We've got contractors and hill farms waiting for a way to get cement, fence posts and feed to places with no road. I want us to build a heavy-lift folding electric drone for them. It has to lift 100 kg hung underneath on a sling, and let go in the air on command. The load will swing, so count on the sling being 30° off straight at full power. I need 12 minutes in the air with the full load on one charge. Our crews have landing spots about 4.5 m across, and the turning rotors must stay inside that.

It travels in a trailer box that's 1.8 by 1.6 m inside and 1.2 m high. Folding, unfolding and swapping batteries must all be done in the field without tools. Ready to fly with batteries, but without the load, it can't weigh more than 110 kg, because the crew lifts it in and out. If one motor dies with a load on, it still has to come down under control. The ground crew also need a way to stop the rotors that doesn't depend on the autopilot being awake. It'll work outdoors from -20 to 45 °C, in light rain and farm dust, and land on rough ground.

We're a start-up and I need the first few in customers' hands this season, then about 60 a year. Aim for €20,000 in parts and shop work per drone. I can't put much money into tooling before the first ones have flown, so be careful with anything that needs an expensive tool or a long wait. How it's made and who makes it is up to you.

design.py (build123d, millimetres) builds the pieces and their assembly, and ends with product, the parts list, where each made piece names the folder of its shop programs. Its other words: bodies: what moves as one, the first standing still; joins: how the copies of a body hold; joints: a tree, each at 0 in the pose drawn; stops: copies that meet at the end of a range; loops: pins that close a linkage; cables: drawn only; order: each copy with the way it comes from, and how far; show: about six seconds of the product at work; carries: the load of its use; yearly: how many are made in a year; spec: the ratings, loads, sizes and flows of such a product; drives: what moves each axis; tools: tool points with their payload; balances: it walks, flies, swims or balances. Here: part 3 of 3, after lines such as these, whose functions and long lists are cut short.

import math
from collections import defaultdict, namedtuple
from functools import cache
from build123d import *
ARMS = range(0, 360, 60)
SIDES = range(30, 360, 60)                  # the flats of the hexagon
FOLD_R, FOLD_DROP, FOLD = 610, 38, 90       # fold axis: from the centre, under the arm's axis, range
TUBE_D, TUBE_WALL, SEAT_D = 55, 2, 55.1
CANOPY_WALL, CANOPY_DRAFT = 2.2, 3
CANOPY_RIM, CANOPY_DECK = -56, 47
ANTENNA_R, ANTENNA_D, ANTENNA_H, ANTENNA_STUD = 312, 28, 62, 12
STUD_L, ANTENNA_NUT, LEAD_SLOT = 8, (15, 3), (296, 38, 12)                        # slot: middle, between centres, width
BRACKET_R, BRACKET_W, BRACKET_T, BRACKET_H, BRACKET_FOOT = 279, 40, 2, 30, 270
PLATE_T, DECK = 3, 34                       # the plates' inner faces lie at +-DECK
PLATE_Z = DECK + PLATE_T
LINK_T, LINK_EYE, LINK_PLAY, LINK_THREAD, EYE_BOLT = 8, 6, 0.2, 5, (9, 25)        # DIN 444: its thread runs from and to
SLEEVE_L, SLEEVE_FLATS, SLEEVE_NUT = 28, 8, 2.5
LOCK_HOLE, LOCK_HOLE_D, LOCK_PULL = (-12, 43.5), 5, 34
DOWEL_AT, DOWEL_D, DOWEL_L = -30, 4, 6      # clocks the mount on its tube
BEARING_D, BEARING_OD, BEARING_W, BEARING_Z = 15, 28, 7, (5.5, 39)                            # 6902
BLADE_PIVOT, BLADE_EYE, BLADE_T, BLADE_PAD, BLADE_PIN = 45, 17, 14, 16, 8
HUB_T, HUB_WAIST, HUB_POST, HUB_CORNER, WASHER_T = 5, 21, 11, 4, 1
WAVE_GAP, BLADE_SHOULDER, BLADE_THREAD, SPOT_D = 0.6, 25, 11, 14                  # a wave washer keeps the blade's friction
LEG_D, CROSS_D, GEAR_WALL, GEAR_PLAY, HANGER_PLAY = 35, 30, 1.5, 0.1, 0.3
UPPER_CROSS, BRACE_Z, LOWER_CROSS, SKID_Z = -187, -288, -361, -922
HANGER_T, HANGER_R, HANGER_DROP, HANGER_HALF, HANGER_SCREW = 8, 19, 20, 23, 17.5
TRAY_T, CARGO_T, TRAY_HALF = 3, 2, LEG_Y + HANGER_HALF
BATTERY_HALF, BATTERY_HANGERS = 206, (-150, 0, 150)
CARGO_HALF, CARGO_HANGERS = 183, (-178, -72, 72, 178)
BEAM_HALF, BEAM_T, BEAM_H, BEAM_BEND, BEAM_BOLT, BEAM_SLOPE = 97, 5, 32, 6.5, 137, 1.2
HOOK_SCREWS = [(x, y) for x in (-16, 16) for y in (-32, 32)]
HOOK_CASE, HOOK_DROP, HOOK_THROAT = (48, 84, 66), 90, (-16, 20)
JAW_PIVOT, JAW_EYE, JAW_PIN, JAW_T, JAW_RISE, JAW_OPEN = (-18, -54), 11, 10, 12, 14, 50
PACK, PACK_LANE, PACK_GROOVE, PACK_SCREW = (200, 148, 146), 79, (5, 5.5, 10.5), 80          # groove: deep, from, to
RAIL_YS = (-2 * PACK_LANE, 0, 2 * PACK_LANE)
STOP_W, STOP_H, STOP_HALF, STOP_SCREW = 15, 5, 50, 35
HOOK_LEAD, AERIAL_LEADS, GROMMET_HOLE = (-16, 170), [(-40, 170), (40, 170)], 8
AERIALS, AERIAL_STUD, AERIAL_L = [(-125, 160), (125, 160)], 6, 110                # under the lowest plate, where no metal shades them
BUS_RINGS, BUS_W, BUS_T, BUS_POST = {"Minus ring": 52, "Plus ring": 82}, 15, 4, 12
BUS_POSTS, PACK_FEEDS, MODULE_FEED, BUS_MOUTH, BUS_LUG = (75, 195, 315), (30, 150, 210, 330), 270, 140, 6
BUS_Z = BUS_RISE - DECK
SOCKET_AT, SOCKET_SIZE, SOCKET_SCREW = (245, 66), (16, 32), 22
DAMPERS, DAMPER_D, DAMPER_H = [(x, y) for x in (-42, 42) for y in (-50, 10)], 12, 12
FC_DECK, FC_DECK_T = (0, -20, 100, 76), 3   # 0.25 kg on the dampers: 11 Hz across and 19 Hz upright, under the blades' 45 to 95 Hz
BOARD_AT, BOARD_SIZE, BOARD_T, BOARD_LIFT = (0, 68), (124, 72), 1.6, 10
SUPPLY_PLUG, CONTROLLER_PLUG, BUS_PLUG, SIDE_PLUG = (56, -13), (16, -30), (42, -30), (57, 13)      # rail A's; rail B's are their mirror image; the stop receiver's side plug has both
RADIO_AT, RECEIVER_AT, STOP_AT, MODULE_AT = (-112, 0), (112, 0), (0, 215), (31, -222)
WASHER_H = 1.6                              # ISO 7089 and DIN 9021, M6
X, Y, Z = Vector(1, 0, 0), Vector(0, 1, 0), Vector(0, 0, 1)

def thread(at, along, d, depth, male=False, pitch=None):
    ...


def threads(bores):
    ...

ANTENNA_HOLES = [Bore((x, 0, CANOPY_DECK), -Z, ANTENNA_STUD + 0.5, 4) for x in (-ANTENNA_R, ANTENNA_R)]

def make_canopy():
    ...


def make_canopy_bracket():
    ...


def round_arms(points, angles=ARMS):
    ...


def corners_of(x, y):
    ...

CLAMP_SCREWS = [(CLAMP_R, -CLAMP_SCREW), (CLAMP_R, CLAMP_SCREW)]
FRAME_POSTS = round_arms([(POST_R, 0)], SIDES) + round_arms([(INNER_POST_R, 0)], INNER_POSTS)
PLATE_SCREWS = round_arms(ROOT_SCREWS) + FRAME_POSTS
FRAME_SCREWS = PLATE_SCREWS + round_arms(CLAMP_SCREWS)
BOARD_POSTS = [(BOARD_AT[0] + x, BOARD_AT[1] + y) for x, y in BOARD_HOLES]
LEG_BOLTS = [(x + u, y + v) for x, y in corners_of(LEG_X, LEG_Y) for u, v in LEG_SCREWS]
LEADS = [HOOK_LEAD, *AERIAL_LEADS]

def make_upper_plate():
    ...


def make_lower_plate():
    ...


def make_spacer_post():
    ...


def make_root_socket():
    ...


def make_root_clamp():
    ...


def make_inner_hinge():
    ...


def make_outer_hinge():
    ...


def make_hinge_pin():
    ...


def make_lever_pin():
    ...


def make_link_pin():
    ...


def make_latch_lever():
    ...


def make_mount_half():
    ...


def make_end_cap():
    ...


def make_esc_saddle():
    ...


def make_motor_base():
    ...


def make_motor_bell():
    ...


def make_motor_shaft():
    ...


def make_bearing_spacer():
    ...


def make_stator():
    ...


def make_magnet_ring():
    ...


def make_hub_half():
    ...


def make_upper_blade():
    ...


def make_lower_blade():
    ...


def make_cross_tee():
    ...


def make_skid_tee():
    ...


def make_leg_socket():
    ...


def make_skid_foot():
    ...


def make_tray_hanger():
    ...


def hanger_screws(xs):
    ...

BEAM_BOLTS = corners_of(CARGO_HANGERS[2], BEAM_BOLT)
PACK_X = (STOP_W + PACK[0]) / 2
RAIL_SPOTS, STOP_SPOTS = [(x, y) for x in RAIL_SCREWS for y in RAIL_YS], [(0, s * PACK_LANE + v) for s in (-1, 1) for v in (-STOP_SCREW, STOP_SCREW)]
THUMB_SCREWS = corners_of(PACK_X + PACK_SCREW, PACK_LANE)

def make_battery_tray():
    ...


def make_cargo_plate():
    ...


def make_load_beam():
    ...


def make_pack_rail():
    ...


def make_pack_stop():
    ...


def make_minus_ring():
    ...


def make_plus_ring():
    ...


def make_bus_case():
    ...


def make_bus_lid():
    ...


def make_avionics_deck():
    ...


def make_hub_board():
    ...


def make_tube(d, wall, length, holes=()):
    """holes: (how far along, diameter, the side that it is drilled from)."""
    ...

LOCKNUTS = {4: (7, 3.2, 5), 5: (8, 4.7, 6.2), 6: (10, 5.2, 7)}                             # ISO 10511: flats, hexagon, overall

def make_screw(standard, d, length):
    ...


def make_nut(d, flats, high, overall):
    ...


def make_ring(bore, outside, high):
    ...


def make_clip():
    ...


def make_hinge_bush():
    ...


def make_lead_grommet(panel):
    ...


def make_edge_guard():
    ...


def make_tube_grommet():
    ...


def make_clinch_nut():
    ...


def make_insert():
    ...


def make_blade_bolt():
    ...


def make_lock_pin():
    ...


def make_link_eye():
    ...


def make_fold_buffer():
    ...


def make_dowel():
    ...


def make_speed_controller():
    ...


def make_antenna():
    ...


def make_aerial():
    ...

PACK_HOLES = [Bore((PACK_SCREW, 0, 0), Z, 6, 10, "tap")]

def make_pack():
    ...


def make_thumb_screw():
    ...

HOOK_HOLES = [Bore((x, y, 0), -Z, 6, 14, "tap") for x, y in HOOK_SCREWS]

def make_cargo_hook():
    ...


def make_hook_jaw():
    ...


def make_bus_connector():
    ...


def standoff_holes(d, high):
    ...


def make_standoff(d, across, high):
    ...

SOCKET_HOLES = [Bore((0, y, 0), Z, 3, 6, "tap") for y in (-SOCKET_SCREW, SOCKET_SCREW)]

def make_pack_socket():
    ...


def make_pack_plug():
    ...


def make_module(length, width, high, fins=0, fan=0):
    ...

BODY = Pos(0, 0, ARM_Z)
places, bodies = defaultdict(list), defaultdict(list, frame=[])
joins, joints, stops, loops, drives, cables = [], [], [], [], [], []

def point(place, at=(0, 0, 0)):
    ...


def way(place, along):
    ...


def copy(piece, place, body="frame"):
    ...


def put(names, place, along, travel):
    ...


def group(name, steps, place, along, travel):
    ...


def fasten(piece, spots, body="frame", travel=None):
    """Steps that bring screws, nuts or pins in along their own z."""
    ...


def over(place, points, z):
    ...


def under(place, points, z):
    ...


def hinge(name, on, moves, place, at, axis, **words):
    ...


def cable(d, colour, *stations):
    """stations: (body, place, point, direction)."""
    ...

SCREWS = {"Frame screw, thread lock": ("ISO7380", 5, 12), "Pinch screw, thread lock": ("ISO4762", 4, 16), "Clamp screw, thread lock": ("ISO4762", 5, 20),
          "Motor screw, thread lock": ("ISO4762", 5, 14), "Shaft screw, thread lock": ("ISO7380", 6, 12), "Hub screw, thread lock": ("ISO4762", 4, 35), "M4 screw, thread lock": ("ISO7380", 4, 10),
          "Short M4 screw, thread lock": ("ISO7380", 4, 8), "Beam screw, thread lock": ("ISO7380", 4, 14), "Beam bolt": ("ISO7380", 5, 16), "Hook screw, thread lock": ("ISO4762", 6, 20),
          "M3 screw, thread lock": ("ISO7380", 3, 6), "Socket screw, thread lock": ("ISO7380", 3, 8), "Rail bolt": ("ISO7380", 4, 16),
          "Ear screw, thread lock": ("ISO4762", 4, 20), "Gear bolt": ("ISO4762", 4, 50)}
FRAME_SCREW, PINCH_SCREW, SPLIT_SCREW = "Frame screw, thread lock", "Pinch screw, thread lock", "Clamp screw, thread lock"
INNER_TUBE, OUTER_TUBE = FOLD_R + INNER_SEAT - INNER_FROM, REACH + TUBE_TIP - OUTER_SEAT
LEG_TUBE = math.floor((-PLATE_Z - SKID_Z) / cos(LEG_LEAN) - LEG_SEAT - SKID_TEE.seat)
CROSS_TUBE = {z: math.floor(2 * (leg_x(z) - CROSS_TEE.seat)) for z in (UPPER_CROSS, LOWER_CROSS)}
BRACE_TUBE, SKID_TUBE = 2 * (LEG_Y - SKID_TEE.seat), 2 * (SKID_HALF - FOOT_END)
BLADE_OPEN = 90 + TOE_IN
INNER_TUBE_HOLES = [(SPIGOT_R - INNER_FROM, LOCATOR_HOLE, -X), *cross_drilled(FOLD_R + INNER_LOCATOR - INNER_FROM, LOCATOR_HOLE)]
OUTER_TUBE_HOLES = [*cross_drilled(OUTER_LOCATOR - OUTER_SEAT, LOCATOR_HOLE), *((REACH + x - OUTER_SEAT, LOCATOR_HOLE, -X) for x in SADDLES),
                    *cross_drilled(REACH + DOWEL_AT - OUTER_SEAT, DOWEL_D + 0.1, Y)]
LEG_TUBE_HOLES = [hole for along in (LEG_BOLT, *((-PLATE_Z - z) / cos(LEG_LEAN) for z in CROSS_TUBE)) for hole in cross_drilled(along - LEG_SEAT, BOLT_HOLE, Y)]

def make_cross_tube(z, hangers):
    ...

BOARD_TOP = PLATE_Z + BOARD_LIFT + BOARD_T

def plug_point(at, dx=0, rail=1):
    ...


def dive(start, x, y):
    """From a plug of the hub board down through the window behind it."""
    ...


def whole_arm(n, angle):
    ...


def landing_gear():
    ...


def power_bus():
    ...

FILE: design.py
def avionics():
    deck_z, top = PLATE_Z + DAMPER_H, BODY * Pos(0, 0, PLATE_Z)
    deck = copy("Avionics deck", BODY * Pos(*FC_DECK[:2], deck_z))
    controller = copy("Flight controller", BODY * Pos(*FC_DECK[:2], deck_z + FC_DECK_T))
    modules = [copy(piece, top * Pos(*at)) for piece, at in (("Radio link", RADIO_AT), ("RTK receiver", RECEIVER_AT), ("Stop receiver", STOP_AT))]
    modules += [copy("Power module", top * Pos(s * MODULE_AT[0], MODULE_AT[1]) * Rot(0, 0, 90)) for s in (1, -1)]
    joins.extend([[controller, deck, "glue"], *([module, "Upper plate-1", "glue"] for module in modules)])      # on double-sided foam tape
    f, back = lambda at, along: ("frame", BODY, at, along), MODULE_AT[1] + 42
    for s in (1, -1):      # rail A, rail B
        for v, colour in ((-2, "red"), (2, "black")):
            cable(3, colour, f((s * (7 + v), -BUS_MOUTH, BUS_Z + 10), -Y), f((s * (16 + v), -160, 20), Z), f((s * (22 + v), back, PLATE_Z + 14), -Y))
            cable(2.5, colour, f((s * (42 + v), back, PLATE_Z + 8), Y), f((s * (66 + v), -70, PLATE_Z + 4), Y), f((s * (70 + v), 14, PLATE_Z + 12), (0, 1, 0.4)),
                  f((s * (64 + v), 44, 68), (-s, 1.4, 0)), f(plug_point(SUPPLY_PLUG, s * v, s), -Z))
        cable(4, "black", f((s * 22, FC_DECK[1], deck_z + FC_DECK_T + 9), X * s), f((s * 44, 2, 66), Y), f((s * 27, 28, 70), (-s, 1, 0)), f(plug_point(CONTROLLER_PLUG, 0, s), -Z))
        cable(3.5, "black", f((s * 92, RADIO_AT[1] + 26, PLATE_Z + 9), Y), f((s * 60, 42, 73), (-s, -0.15, 0)), f(plug_point(BUS_PLUG, 0, s), -Z))
    cable(4, "black", f((STOP_AT[0] + 14, STOP_AT[1] - 20, PLATE_Z + 9), -Y), f((48, 145, 50), (0.4, -1, 0.2)), f((56, 98, 67), -Y), f(plug_point(SIDE_PLUG), -Z))
    for s in (-1, 1):
        lead = [f((s * ANTENNA_R, 0, CANOPY_DECK - STUD_L), -Z), f((s * (ANTENNA_R - 8), 0, 31), X * -s), f((s * 274, 0, PLATE_Z + 3), X * -s), f((s * 258, 0, PLATE_Z + 3), X * -s),
                f((s * 238, 20, PLATE_Z + 3), Y), f((s * 212, 75, PLATE_Z + 3), X * -s), f((s * 186, 20, PLATE_Z + 3), -Y)]      # a loop, so that the canopy lifts enough to unplug it
        round_the_deck = [f((-160, -45, PLATE_Z + 3), (1, -0.6, 0)), f((-100, -62, PLATE_Z + 10), (1, -0.4, 0)), f((0, -80, PLATE_Z + 10), X), f((RECEIVER_AT[0], -26, PLATE_Z + 8), Y)]
        cable(2.5, "black", *lead, *(round_the_deck if s < 0 else [f((RECEIVER_AT[0] + 32, 0, PLATE_Z + 8), -X)]))
    feeds = ([f((RADIO_AT[0] - 14, RADIO_AT[1] + 26, PLATE_Z + 9), Y), f((-66, 146, PLATE_Z + 12), (1, 1, 0))],
             [f((STOP_AT[0] + 28, STOP_AT[1], PLATE_Z + 9), X), f((48, 194, PLATE_Z + 12), -Y)])
    for feed, hole, stud in zip(feeds, AERIAL_LEADS, AERIALS):
        cable(4, "black", *feed, *(f((*hole, z), -Z) for z in (DECK - 4, -PLATE_Z, BATTERY_Z - 10)), f((*stud, CARGO_Z - CARGO_T + STUD_L), -Z))
    cable(4, "black", *dive(plug_point(SIDE_PLUG, 0, -1), -26, 150), *(f((*HOOK_LEAD, z), -Z) for z in (-DECK + 6, BEAM_Z)),
          f((HOOK_LEAD[0], HOOK_LEAD[1] - 30, BEAM_Z - 25), -Y), f((0, HOOK_CASE[1] / 2, BEAM_Z - 25), -Y))
    return [*fasten("Damper", over(top, DAMPERS, 0)), *fasten("Board spacer", over(top, BOARD_POSTS, 0)), *fasten("Socket screw, thread lock", under(BODY, DAMPERS + BOARD_POSTS, DECK)),
            put(deck, BODY, Z, 15), *fasten("Socket screw, thread lock", over(BODY, DAMPERS, deck_z + FC_DECK_T)), put(controller, BODY, Z, 25),
            put(copy("Hub board", top * Pos(*BOARD_AT, BOARD_LIFT)), BODY, Z, 15), *fasten("M3 screw, thread lock", over(BODY, BOARD_POSTS, BOARD_TOP)), put(modules, BODY, Z, 35)]


def canopy():
    shell, spots = copy("Canopy", BODY), [BODY * Rot(0, 0, a) * Pos(BRACKET_R, 0, -DECK) for a in SIDES]
    steps = [{"put": [shell]}]
    for k, spot in enumerate(spots):
        bracket, nut = copy("Canopy bracket", spot), copy("Clinch nut", spot * Pos(0, 0, BRACKET_T))
        joins.extend([[bracket, shell, "glue"], [nut, bracket, "press"]])
        steps += group(f"bracket {k + 1}", [{"put": [bracket]}, put(nut, BODY, Z, 35)], BODY, -Z, 60)
    studs = [b.at[:2] for b in ANTENNA_HOLES]
    steps += [*fasten("Antenna", over(BODY, studs, CANOPY_DECK), travel=20), *fasten("Antenna nut", under(BODY, studs, CANOPY_DECK - CANOPY_WALL), travel=18)]
    return [*group("cover", steps, BODY, Z, 140), *fasten("M4 screw, thread lock", under(BODY, round_arms([(BRACKET_R, 0)], SIDES), -PLATE_Z))]


BATTERY_Z, CARGO_Z = UPPER_CROSS - HANGER_DROP, LOWER_CROSS - HANGER_DROP      # the trays' top faces
BEAM_Z = CARGO_Z - CARGO_T - BEAM_T


def trays():
    tray, below, sling = BODY * Pos(0, 0, BATTERY_Z), BATTERY_Z - TRAY_T, BODY * Pos(0, 0, BEAM_Z)
    battery = [{"put": [copy("Battery tray", BODY * Pos(0, 0, below))]}, put([copy("Pack rail", tray * Pos(0, y)) for y in RAIL_YS], BODY, Z, 25),
               *fasten("M4 screw, thread lock", under(BODY, RAIL_SPOTS, below)), put([copy("Pack stop", tray * Pos(0, s * PACK_LANE)) for s in (-1, 1)], BODY, Z, 25),
               *fasten("Rail bolt", over(tray, STOP_SPOTS, STOP_H)), *fasten("M4 locknut", under(BODY, STOP_SPOTS, below)), *fasten("Lead grommet", over(BODY, LEADS, below))]
    hook = [copy("Cargo hook", sling), copy("Hook jaw", sling, "jaw")]
    hinge("release", "frame", "jaw", sling, (0, *JAW_PIVOT), -X, range=[0, JAW_OPEN])
    drives.append({"joint": "release", "by": hook, "rated": 20, "peak": 40, "speed": 30, "brake": True})
    cargo = [{"put": [copy("Cargo plate", BODY * Pos(0, 0, CARGO_Z - CARGO_T))]}, *fasten("Thin grommet", over(BODY, [HOOK_LEAD], CARGO_Z - CARGO_T)), put(copy("Load beam", sling), BODY, -Z, 40),
             *fasten("Beam bolt", over(BODY, BEAM_BOLTS, CARGO_Z)), *fasten("M5 locknut", under(BODY, BEAM_BOLTS, BEAM_Z)),
             put(hook, BODY, -Z, 40), *fasten("Wide washer", over(BODY, HOOK_SCREWS, CARGO_Z)), *fasten("Hook screw, thread lock", over(BODY, HOOK_SCREWS, CARGO_Z + WASHER_H)),
             *fasten("Aerial", under(BODY, AERIALS, CARGO_Z - CARGO_T)), *fasten("Aerial nut", over(BODY, AERIALS, CARGO_Z))]
    return [*group("battery tray", battery, BODY, -Z, 60), *fasten("M4 screw, thread lock", under(BODY, hanger_screws(BATTERY_HANGERS), below), travel=30),
            *group("cargo tray", cargo, BODY, -Z, 60), *fasten("M4 screw, thread lock", under(BODY, hanger_screws(CARGO_HANGERS[::3]), CARGO_Z - CARGO_T)),
            *fasten("Beam screw, thread lock", under(BODY, hanger_screws(CARGO_HANGERS[1:3]), BEAM_Z))]


def packs():
    """Each pack slides in from its side, in a lane shared with the pack opposite, up to the stop."""
    steps, plugs = [], []
    for k, (s, lane) in enumerate(corners_of(1, 1)):
        x, y = s * SOCKET_AT[0], lane * SOCKET_AT[1]
        pack = copy("Battery pack", BODY * Pos(s * PACK_X, lane * PACK_LANE, BATTERY_Z) * Rot(0, 0, 0 if s > 0 else 180))
        steps.append({"put": [pack], "path": [[s * 275, 0, 0], [0, lane * 110, 0], [s * 400, 0, 0]]})      # past the folded arm
        plugs.append({"put": [plug := copy("Pack plug", BODY * Pos(x, y, -PLATE_Z - 2))], "path": [[0, 0, -35], [s * 150, 0, 0]]})
        joins.append([plug, f"Pack socket-{k + 1}", "press"])      # held by its sprung contacts
        for v, colour in ((-6, "red"), (6, "black")):
            cable(8, colour, ("frame", BODY, (s * (PACK_X + PACK[0] / 2), y + v, BATTERY_Z + 100), X * s), ("frame", BODY, (x, y + v, -PLATE_Z - 30), Z))
    return [*steps, *fasten("Thumb screw", under(BODY, THUMB_SCREWS, BATTERY_Z - TRAY_T)), *plugs]


def lay_out():
    steps = [*landing_gear(), put(copy("Lower plate", BODY * Pos(0, 0, -PLATE_Z)), BODY, Z, 30), *fasten(FRAME_SCREW, over(BODY, LEG_BOLTS, -DECK)),
             *power_bus(), *fasten("Spacer post", over(BODY, FRAME_POSTS, 0))]
    for n, angle in enumerate(ARMS, 1):
        steps += whole_arm(n, angle)
        arm = BODY * Rot(0, 0, angle)
        steps += [{"put": step["put"], "path": [[0, 0, -40], way(arm, X * 200)]} for step in fasten(FRAME_SCREW, under(arm, CLAMP_SCREWS, -PLATE_Z))]
    return [*steps, *fasten(FRAME_SCREW, under(BODY, PLATE_SCREWS, -PLATE_Z)),
            *group("upper deck", [{"put": [copy("Upper plate", BODY * Pos(0, 0, DECK))]}, *avionics()], BODY, Z, 60),
            *fasten(FRAME_SCREW, over(BODY, FRAME_SCREWS, PLATE_Z)), *trays(), *canopy(), *packs()]


def copies(piece, shape=None):
    shape = shape or make_screw(*SCREWS[piece])
    return [place * shape for place in places[piece]]


def made(folder, material, finish, **words):
    return {"folder": folder, "material": material, "finish": finish, **words}


def carbon_tube(d, wall, length, drilled=True):
    return {"bought": f"roll-wrapped carbon fibre tube {d} x {d - 2 * wall:g}, outside ground h9, cut to {length}" + " and drilled" * drilled, "material": "carbon fibre", "finish": CARBON,
            "grams": round(math.pi * (d - wall) * wall * length * 1.55e-3)}


def unit(name, grams, finish="black plastic", **words):
    return {"bought": name, "grams": grams, "finish": finish, **words}


CARBON, ANODISED, BLACK = "#26272a plastic", "black anodised", "black paint"
order = lay_out()
rotors, locks = [drive["joint"] for drive in drives if "rotor" in drive["joint"]], [f"lock {n + 1}" for n in range(len(ARMS))]

if __name__ == "__main__":
    assembly = Compound(children=[
        *copies("Canopy", make_canopy()),  # Canopy
        *copies("Canopy bracket", make_canopy_bracket()),  # Canopy bracket
        *copies("Upper plate", make_upper_plate()),  # Upper plate
        *copies("Lower plate", make_lower_plate()),  # Lower plate
        *copies("Spacer post", make_spacer_post()),  # Spacer post
        *copies("Root socket", make_root_socket()),  # Root socket
        *copies("Root clamp", make_root_clamp()),  # Root clamp
        *copies("Inner hinge half", make_inner_hinge()),  # Inner hinge half
        *copies("Outer hinge half", make_outer_hinge()),  # Outer hinge half
        *copies("Hinge pin", make_hinge_pin()),  # Hinge pin
        *copies("Latch lever", make_latch_lever()),  # Latch lever
        *copies("Lever pin", make_lever_pin()),  # Lever pin
        *copies("Link pin", make_link_pin()),  # Link pin
        *copies("Mount half", make_mount_half()),  # Mount half
        *copies("End cap", make_end_cap()),  # End cap
        *copies("Controller saddle", make_esc_saddle()),  # Controller saddle
        *copies("Motor base", make_motor_base()),  # Motor base
        *copies("Motor bell", make_motor_bell()),  # Motor bell
        *copies("Motor shaft", make_motor_shaft()),  # Motor shaft
        *copies("Bearing spacer", make_bearing_spacer()),  # Bearing spacer
        *copies("Hub half", make_hub_half()),  # Hub half
        *copies("Cross tee", make_cross_tee()),  # Cross tee
        *copies("Skid tee", make_skid_tee()),  # Skid tee
        *copies("Leg socket", make_leg_socket()),  # Leg socket
        *copies("Skid foot", make_skid_foot()),  # Skid foot
        *copies("Tray hanger", make_tray_hanger()),  # Tray hanger
        *copies("Battery tray", make_battery_tray()),  # Battery tray
        *copies("Cargo plate", make_cargo_plate()),  # Cargo plate
        *copies("Load beam", make_load_beam()),  # Load beam
        *copies("Pack rail", make_pack_rail()),  # Pack rail
        *copies("Pack stop", make_pack_stop()),  # Pack stop
        *copies("Minus ring", make_minus_ring()),  # Minus ring
        *copies("Plus ring", make_plus_ring()),  # Plus ring
        *copies("Bus case", make_bus_case()),  # Bus case
        *copies("Bus lid", make_bus_lid()),  # Bus lid
        *copies("Avionics deck", make_avionics_deck()),  # Avionics deck
        *copies("Hub board", make_hub_board()),  # Hub board
        *copies("Upper blade", make_upper_blade()),  # Upper blade
        *copies("Lower blade", make_lower_blade()),  # Lower blade
        *copies("Inner tube", make_tube(TUBE_D, TUBE_WALL, INNER_TUBE, INNER_TUBE_HOLES)),  # Inner tube
        *copies("Outer tube", make_tube(TUBE_D, TUBE_WALL, OUTER_TUBE, OUTER_TUBE_HOLES)),  # Outer tube
        *copies("Leg", make_tube(LEG_D, GEAR_WALL, LEG_TUBE, LEG_TUBE_HOLES)),  # Leg
        *copies("Skid", make_tube(LEG_D, GEAR_WALL, SKID_TUBE)),  # Skid
        *copies("Brace", make_tube(LEG_D, GEAR_WALL, BRACE_TUBE)),  # Brace
        *copies("Upper cross tube", make_cross_tube(UPPER_CROSS, BATTERY_HANGERS)),  # Upper cross tube
        *copies("Lower cross tube", make_cross_tube(LOWER_CROSS, CARGO_HANGERS)),  # Lower cross tube
        *copies("Stator", make_stator()),  # Stator
        *copies("Magnet ring", make_magnet_ring()),  # Magnet ring
        *copies("Bearing outer ring", make_ring(19.2, BEARING_OD, BEARING_W)),  # Bearing outer ring
        *copies("Bearing inner ring", make_ring(BEARING_D, 19.16, BEARING_W)),  # Bearing inner ring
        *copies("Speed controller", make_speed_controller()),  # Speed controller
        *copies("Battery pack", make_pack()),  # Battery pack
        *copies("Thumb screw", make_thumb_screw()),  # Thumb screw
        *copies("Pack plug", make_pack_plug()),  # Pack plug
        *copies("Pack socket", make_pack_socket()),  # Pack socket
        *copies("Bus connector", make_bus_connector()),  # Bus connector
        *copies("Arm tap", make_bus_connector()),  # Arm tap
        *copies("Module tap", make_bus_connector()),  # Module tap
        *copies("Bus post", make_standoff(4, 12, BUS_POST)),  # Bus post
        *copies("Damper", make_standoff(3, DAMPER_D, DAMPER_H)),  # Damper
        *copies("Board spacer", make_ring(3, 6, BOARD_LIFT)),  # Board spacer
        *copies("Flight controller", make_module(44, 70, 16)),  # Flight controller
        *copies("Radio link", make_module(68, 52, 20, fan=36)),  # Radio link
        *copies("RTK receiver", make_module(64, 52, 16)),  # RTK receiver
        *copies("Stop receiver", make_module(56, 40, 16)),  # Stop receiver
        *copies("Power module", make_module(84, 48, 26, fins=12)),  # Power module
        *copies("Antenna", make_antenna()),  # Antenna
        *copies("Antenna nut", make_nut(ANTENNA_STUD, *ANTENNA_NUT, ANTENNA_NUT[1])),  # Antenna nut
        *copies("Aerial", make_aerial()),  # Aerial
        *copies("Aerial nut", make_nut(AERIAL_STUD, 10, 3, 3)),  # Aerial nut
        *copies("Cargo hook", make_cargo_hook()),  # Cargo hook
        *copies("Hook jaw", make_hook_jaw()),  # Hook jaw

        *copies("Tube grommet", make_tube_grommet()),  # Tube grommet
        *copies("Edge guard", make_edge_guard()),  # Edge guard
        *copies("Lead grommet", make_lead_grommet(TRAY_T)),  # Lead grommet
        *copies("Thin grommet", make_lead_grommet(CARGO_T)),  # Thin grommet
        *copies("Hinge bush", make_hinge_bush()),  # Hinge bush
        *copies("Fold buffer", make_fold_buffer()),  # Fold buffer
        *copies("Lock pin", make_lock_pin()),  # Lock pin
        *copies("Link eye", make_link_eye()),  # Link eye
        *copies("Link eye, left-hand", make_link_eye()),  # Link eye, left-hand
        *copies("Link sleeve", make_nut(LINK_THREAD, SLEEVE_FLATS, SLEEVE_L, SLEEVE_L)),  # Link sleeve
        *copies("Link nut", make_nut(LINK_THREAD, SLEEVE_FLATS, SLEEVE_NUT, SLEEVE_NUT)),  # Link nut
        *copies("Mount dowel", make_dowel()),  # Mount dowel
        *copies("Blade bolt", make_blade_bolt()),  # Blade bolt
        *copies("Blade washer", make_ring(BLADE_PIN + 0.2, 28, WASHER_T)),  # Blade washer
        *copies("Wave washer", make_ring(8.4, 16, 0.5)),  # Wave washer
        *copies("Wide washer", make_ring(6.4, 18, WASHER_H)),  # Wide washer
        *copies("Pin clip", make_clip()),  # Pin clip
        *copies("Clinch nut", make_clinch_nut()),  # Clinch nut
        *copies("Threaded insert", make_insert()),  # Threaded insert
        *copies("M6 washer", make_ring(6.4, 12, WASHER_H)),  # M6 washer
        *copies("M4 locknut", make_nut(4, *LOCKNUTS[4])),  # M4 locknut
        *copies("M5 locknut", make_nut(5, *LOCKNUTS[5])),  # M5 locknut
        *copies("M6 locknut", make_nut(6, *LOCKNUTS[6])),  # M6 locknut
        *copies("Frame screw, thread lock"),  # Frame screw, thread lock
        *copies("Pinch screw, thread lock"),  # Pinch screw, thread lock
        *copies("Clamp screw, thread lock"),  # Clamp screw, thread lock
        *copies("Motor screw, thread lock"),  # Motor screw, thread lock
        *copies("Shaft screw, thread lock"),  # Shaft screw, thread lock
        *copies("Hub screw, thread lock"),  # Hub screw, thread lock
        *copies("M4 screw, thread lock"),  # M4 screw, thread lock
        *copies("Short M4 screw, thread lock"),  # Short M4 screw, thread lock
        *copies("Beam screw, thread lock"),  # Beam screw, thread lock
        *copies("Beam bolt"),  # Beam bolt
        *copies("Rail bolt"),  # Rail bolt
        *copies("Gear bolt"),  # Gear bolt
        *copies("Ear screw, thread lock"),  # Ear screw, thread lock
        *copies("Hook screw, thread lock"),  # Hook screw, thread lock
        *copies("M3 screw, thread lock"),  # M3 screw, thread lock
        *copies("Socket screw, thread lock"),  # Socket screw, thread lock
    ])

product = {
    "name": "Heavy-lift folding coaxial hexacopter drone, 100 kg payload",
    "yearly": 60,
    "pieces": {
        "Canopy": made("canopy", "ABS", "#e8372f paint"),
        "Canopy bracket": made("canopy_bracket", "aluminium 5052-H32", "aluminium"),
        "Upper plate": made("upper_plate", "aluminium 7075-T6", ANODISED),
        "Lower plate": made("lower_plate", "aluminium 7075-T6", ANODISED),
        "Spacer post": made("spacer_post", "aluminium 6061-T6", ANODISED),
        "Root socket": made("root_socket", "aluminium 7075-T6", ANODISED),
        "Root clamp": made("root_clamp", "aluminium 7075-T6", ANODISED),
        "Inner hinge half": made("inner_hinge", "aluminium 7075-T6", ANODISED),
        "Outer hinge half": made("outer_hinge", "aluminium 7075-T6", ANODISED),
        "Hinge pin": made("hinge_pin", "stainless steel 420", "stainless steel"),
        "Latch lever": made("latch_lever", "aluminium 7075-T6", "dark grey anodised"),
        "Lever pin": made("lever_pin", "stainless steel 420", "stainless steel"),
        "Link pin": made("link_pin", "stainless steel 420", "stainless steel"),
        "Mount half": made("mount_half", "aluminium 7075-T6", ANODISED),
        "End cap": made("end_cap", "PA12", "black plastic"),
        "Controller saddle": made("esc_saddle", "aluminium 6061-T6", ANODISED),
        "Motor base": made("motor_base", "aluminium 6061-T6", ANODISED),
        "Motor bell": made("motor_bell", "aluminium 6061-T6", ANODISED),
        "Motor shaft": made("motor_shaft", "stainless steel 420", "stainless steel"),
        "Bearing spacer": made("bearing_spacer", "aluminium 6061-T6", "aluminium"),
        "Hub half": made("hub_half", "aluminium 7075-T6", ANODISED),
        # The gear's pinch screws take 1.5 N m (1.5 kN), which bends the cast ears by 80 MPa; the through bolts carry the pull.
        "Cross tee": made("cross_tee", "aluminium A356", BLACK),
        "Skid tee": made("skid_tee", "aluminium A356", BLACK),
        "Leg socket": made("leg_socket", "aluminium A356", BLACK),
        "Skid foot": made("skid_foot", "rubber EPDM", "black rubber"),
        "Tray hanger": made("tray_hanger", "aluminium 6061-T6", ANODISED),
        "Battery tray": made("battery_tray", "aluminium 6061-T6", ANODISED),
        "Cargo plate": made("cargo_plate", "aluminium 6061-T6", ANODISED),
        "Load beam": made("load_beam", "aluminium 5052-H32", ANODISED),
        "Pack rail": made("pack_rail", "aluminium 6063-T6", ANODISED),
        "Pack stop": made("pack_stop", "aluminium 6063-T6", ANODISED),
        "Minus ring": made("minus_ring", "copper", "tin"),
        "Plus ring": made("plus_ring", "copper", "tin"),
        "Bus case": made("bus_case", "PA12", "black plastic"),
        "Bus lid": made("bus_lid", "PA12", "black plastic"),
        "Avionics deck": made("avionics_deck", "stainless steel 304", "stainless steel"),
        "Hub board": made("hub_board", "FR4", "green plastic"),
        # A blade pulls 3.8 kN at 2850 rpm, and only unbroken carbon fibres round its bush bear that: blades come from a propeller maker, in balanced pairs.
        **{f"{level} blade": unit(f"folding propeller blade 49 inch, {hand}, carbon fibre and epoxy on a foam core, steel root bush 8 x 14, 3200 rpm", 170, "#33322e plastic", material="carbon fibre")
           for level, hand in (("Upper", "counter-clockwise"), ("Lower", "clockwise"))},
        "Inner tube": carbon_tube(TUBE_D, TUBE_WALL, INNER_TUBE),
        "Outer tube": carbon_tube(TUBE_D, TUBE_WALL, OUTER_TUBE),
        "Leg": carbon_tube(LEG_D, GEAR_WALL, LEG_TUBE),
        "Skid": carbon_tube(LEG_D, GEAR_WALL, SKID_TUBE, False),
        "Brace": carbon_tube(LEG_D, GEAR_WALL, BRACE_TUBE, False),
        "Upper cross tube": carbon_tube(CROSS_D, GEAR_WALL, CROSS_TUBE[UPPER_CROSS]),
        "Lower cross tube": carbon_tube(CROSS_D, GEAR_WALL, CROSS_TUBE[LOWER_CROSS]),
        "Stator": unit(MOTOR := "frameless brushless outrunner motor 111 x 22, 36N42P, KV60, 18S, 11 N m, sensorless, varnished", 560, "copper", material="steel"),
        "Magnet ring": unit(MOTOR, 260, "nickel", material="steel"),
        "Bearing outer ring": {"bought": "BEARING 6902"},      # 2RS C3, of which the seat takes 5 um, and 16 in frost; its seals are left off
        "Bearing inner ring": {"bought": "BEARING 6902"},
        "Speed controller": unit("potted sensorless FOC speed controller (ESC) 18S 75 V 120 A, opto-isolated PWM input, M4 terminals under a sealed lid, IP67", 340, "#2e2d2b paint", material="aluminium"),
        "Battery pack": unit("semi-solid lithium battery pack 18S 66.6 V 30 Ah, 5 C, 10 C in bursts, with BMS protection and power switch, fuse and thermistor", 9000, threads=threads(PACK_HOLES)),
        "Thumb screw": unit("DIN 464 knurled thumb screw M6 x 10, stainless, with locking patch", 28, "stainless steel", material="stainless steel", threads=[thread((0, 0, 0), -Z, 6, 10, True)]),
        "Pack plug": unit("keyed anti-spark battery plug, 2 poles, 180 A, 350 A peak", 30, "yellow plastic"),
        "Pack socket": unit("keyed anti-spark panel socket, 2 poles, 180 A, 350 A peak", 28, "yellow plastic", threads=threads(SOCKET_HOLES)),
        "Bus connector": unit("keyed bus bar connector, 2 poles, 180 A, 350 A peak, with its plug", 40, "yellow plastic"),
        "Arm tap": unit("fused bus bar connector, two keyed outlets of 2 poles, each with a 100 A 100 V DC fuse and its plug", 75, "yellow plastic"),
        "Module tap": unit("fused bus bar connector, two keyed outlets of 2 poles, each with a 5 A 100 V DC fuse and its plug", 40, "yellow plastic"),
        "Bus post": unit("insulating standoff M4 x 12, female both ends", 3, "red plastic", threads=threads(standoff_holes(4, BUS_POST))),
        "Damper": unit("silicone gel damper M3, 12 x 12, 0.9 N/mm along and 0.3 across, female both ends", 3, "black rubber", threads=threads(standoff_holes(3, DAMPER_H))),
        "Board spacer": unit("brass spacer M3 x 10, tapped through", 2, "brass", threads=[thread((0, 0, 0), Z, 3, BOARD_LIFT)]),
        "Flight controller": unit("flight controller 12 V 4 W, two supply inputs with their diodes, three IMUs, compass and barometer, CAN, 13 PWM outputs, one switch input", 70, "#55585e paint"),
        "Radio link": unit("2.4 GHz command and telemetry radio 12 V 8 W with fan and aerial socket, CAN", 110),
        "RTK receiver": unit("dual-antenna RTK GNSS receiver 12 V 2 W, CAN", 60),
        "Stop receiver": unit("868 MHz remote emergency stop receiver 12 V 1 W, two latching stop contacts, status contact closed only while supply and radio link are good, with aerial socket", 40),
        "Power module": unit("fused DC-DC power module 100 V to 12 V 8 A with voltage sensor", 140, "#2e2d2b paint"),
        "Antenna": unit("helical GNSS stub antenna 28 x 62, M12 stud", 28, threads=[thread((0, 0, 0), -Z, ANTENNA_STUD, STUD_L, True, 1)]),
        "Antenna nut": unit("panel nut M12 x 1, 15 across, 3 high", 2, "nickel", material="brass", threads=[thread((0, 0, 0), Z, ANTENNA_STUD, ANTENNA_NUT[1], pitch=1)]),
        "Aerial": unit("flexible whip aerial 868 MHz and 2.4 GHz, 110 long, M6 stud", 14, threads=[thread((0, 0, 0), -Z, AERIAL_STUD, STUD_L, True, 0.75)]),
        "Aerial nut": {"bought": "ISO4035 M6x0.75"},
        "Cargo hook": unit(HOOK := "electric cargo release hook 250 kg with self-locking worm servo, 20 N m, 5 rpm, 12 V 1.5 A, PWM input", 420, BLACK, material="aluminium", threads=threads(HOOK_HOLES)),
        "Hook jaw": unit(HOOK, 130, "stainless steel", material="stainless steel"),
        "Tube grommet": unit("split EPDM grommet for a tube of 51 bore, hole 19", 9, "black rubber", material="rubber"),
        "Edge guard": unit("EPDM end bush for a tube of 51 bore", 2, "black rubber", material="rubber"),
        "Lead grommet": unit("EPDM grommet 4 x 8 for a panel of 3", 1, "black rubber", material="rubber"),
        "Thin grommet": unit("EPDM grommet 4 x 8 for a panel of 2", 1, "black rubber", material="rubber"),
        "Hinge bush": unit("flanged plain bush 10 x 12 x 12, ISO 3547, steel back with PTFE lining", 4, "zinc steel", material="steel"),
        "Fold buffer": unit("self-adhesive polyurethane buffer 16 x 12 x 3, Shore A 90", 1, "black rubber", material="rubber"),
        "Lock pin": unit("quick-release detent pin 4 x 28 grip, stainless, with lanyard", 6, "stainless steel", material="stainless steel"),      # its lanyard is left off
        **{piece: unit(f"DIN 444 eye bolt M5 x 25, {hand}, class 8.8, black zinc flake, its eye greased", 9, "blackened steel", material="steel", threads=[thread(Z * EYE_BOLT[0], Z, LINK_THREAD, EYE_BOLT[1] - EYE_BOLT[0], True)])
           for piece, hand in (("Link eye", "right-hand"), ("Link eye, left-hand", "left-hand"))},
        "Link sleeve": unit("hexagon turnbuckle sleeve M5 x 28, right- and left-hand, black zinc flake", 8, "blackened steel", material="steel", threads=[thread((0, 0, 0), Z, LINK_THREAD, SLEEVE_L)]),
        "Link nut": {"bought": "ISO4035 M5", "finish": "blackened steel"},
        "Mount dowel": {"bought": f"ISO2338 {DOWEL_D}x{DOWEL_L}"},
        "Blade bolt": unit("ISO 7379 shoulder screw 8 x 25, M6, class 12.9, zinc flake", 17, "zinc steel", material="steel", threads=[thread((0, 0, -BLADE_SHOULDER), -Z, 6, BLADE_THREAD, True)]),
        "Blade washer": unit("thrust washer 8.2 x 28 x 1, steel back with PTFE lining", 4, "blackened steel", material="steel"),
        "Wave washer": {"bought": "DIN137 M8"},
        "Wide washer": unit("DIN 9021 washer M6, stainless", 3, "stainless steel", material="stainless steel"),
        "Pin clip": {"bought": "DIN6799 4"},
        "Clinch nut": {"bought": "CLINCH M4"},
        "Threaded insert": {"bought": "INSERT M4x6"},
        "M6 washer": {"bought": "ISO7089 M6"},
        **{f"M{d} locknut": {"bought": f"ISO10511 M{d}"} for d in LOCKNUTS},
        **{piece: {"bought": f"{standard} M{d}x{length}", "finish": "stainless steel"} for piece, (standard, d, length) in SCREWS.items()},
    },
    "bodies": dict(bodies),
    "joins": joins,
    "joints": joints,
    "stops": stops,
    "loops": loops,
    "drives": drives,
    "tools": [{"on": "Hook jaw-1", "at": point(BODY, (0, 0, BEAM_Z - HOOK_DROP)), "payload_kg": 100}],
    "balances": True,
    # Main rail: 66.6 V (75.6 V full), 400 A in hover and 1180 A at twice that thrust, from four packs, each with its own switch and fuse, by 8 mm leads, anti-spark plugs and the cased bus rings.
    #   Each of the 12 motors: its own 100 A fuse in its arm's tap, a 5.5 mm pair (33 A, 100 A at most), its own 120 A controller, and three 4.5 mm phases with ring lugs (57 A, 120 A at peak torque); no brake or encoder.
    #   Each of the two power modules: its own 5 A fuse in the module tap, and a 3 mm pair.
    # 12 V rail A: 0.6 A from one module by a 2.5 mm pair. The hub board fuses each branch: the flight controller's first input (4 mm lead), RTK receiver (3.5 mm), stop receiver (4 mm, fed from both rails through a diode each).
    # 12 V rail B: 2.6 A from the other, likewise: the flight controller's second input (4 mm lead), stop receiver (in the same lead as rail A), radio and its fan (3.5 mm), cargo hook (4 mm, steel braid). Either rail alone keeps the drone flying.
    # Throttle: one PWM line to each controller (3 mm lead), behind its own resistor, so that a lead that is pinched stops one motor. CAN joins only flight controller, radio and RTK receiver.
    # Stop: the button is on the crew's own transmitter, outside the rotors. Both stop contacts of the receiver must close; the hub board then shorts all 12 PWM lines, whatever the flight controller does.
    #   The receiver's status contact reaches the flight controller's switch input through the hub board; a lost supply, plug or radio link opens it.
    # Antennas: 2.5 mm coaxial leads to the RTK receiver. Aerials: 4 mm coaxial leads to radio and stop receiver.
    # Braided sleeves, ties, and the plugs at board, modules and antennas are left off
    "cables": cables,
    "order": order,
    "show": [{"move": {lock: LOCK_PULL for lock in locks}, "seconds": 0.4},
             {"move": {f"fold {n + 1}": FOLD for n in range(len(ARMS))}, "seconds": 1.8},
             {"move": {lock: 0 for lock in locks}, "seconds": 0.4},
             {"move": {f"{rotor} blade {k}": BLADE_OPEN for rotor in rotors for k in (1, 2)}, "seconds": 1},
             {"move": {rotor: 720 for rotor in rotors}, "seconds": 1.2, "steady": True},
             {"move": {**{rotor: 1800 for rotor in rotors}, "release": JAW_OPEN}, "seconds": 1.8, "steady": True}],
    "carries": [{"on": ["Hook jaw-1"], "newtons": 981}],
    "spec": {"grams": 84000, "volts": 66.6, "watts": 27000, "run_hours": 0.2, "rpm": 2030, "use": "outdoor", "celsius": [-20, 45]},
}
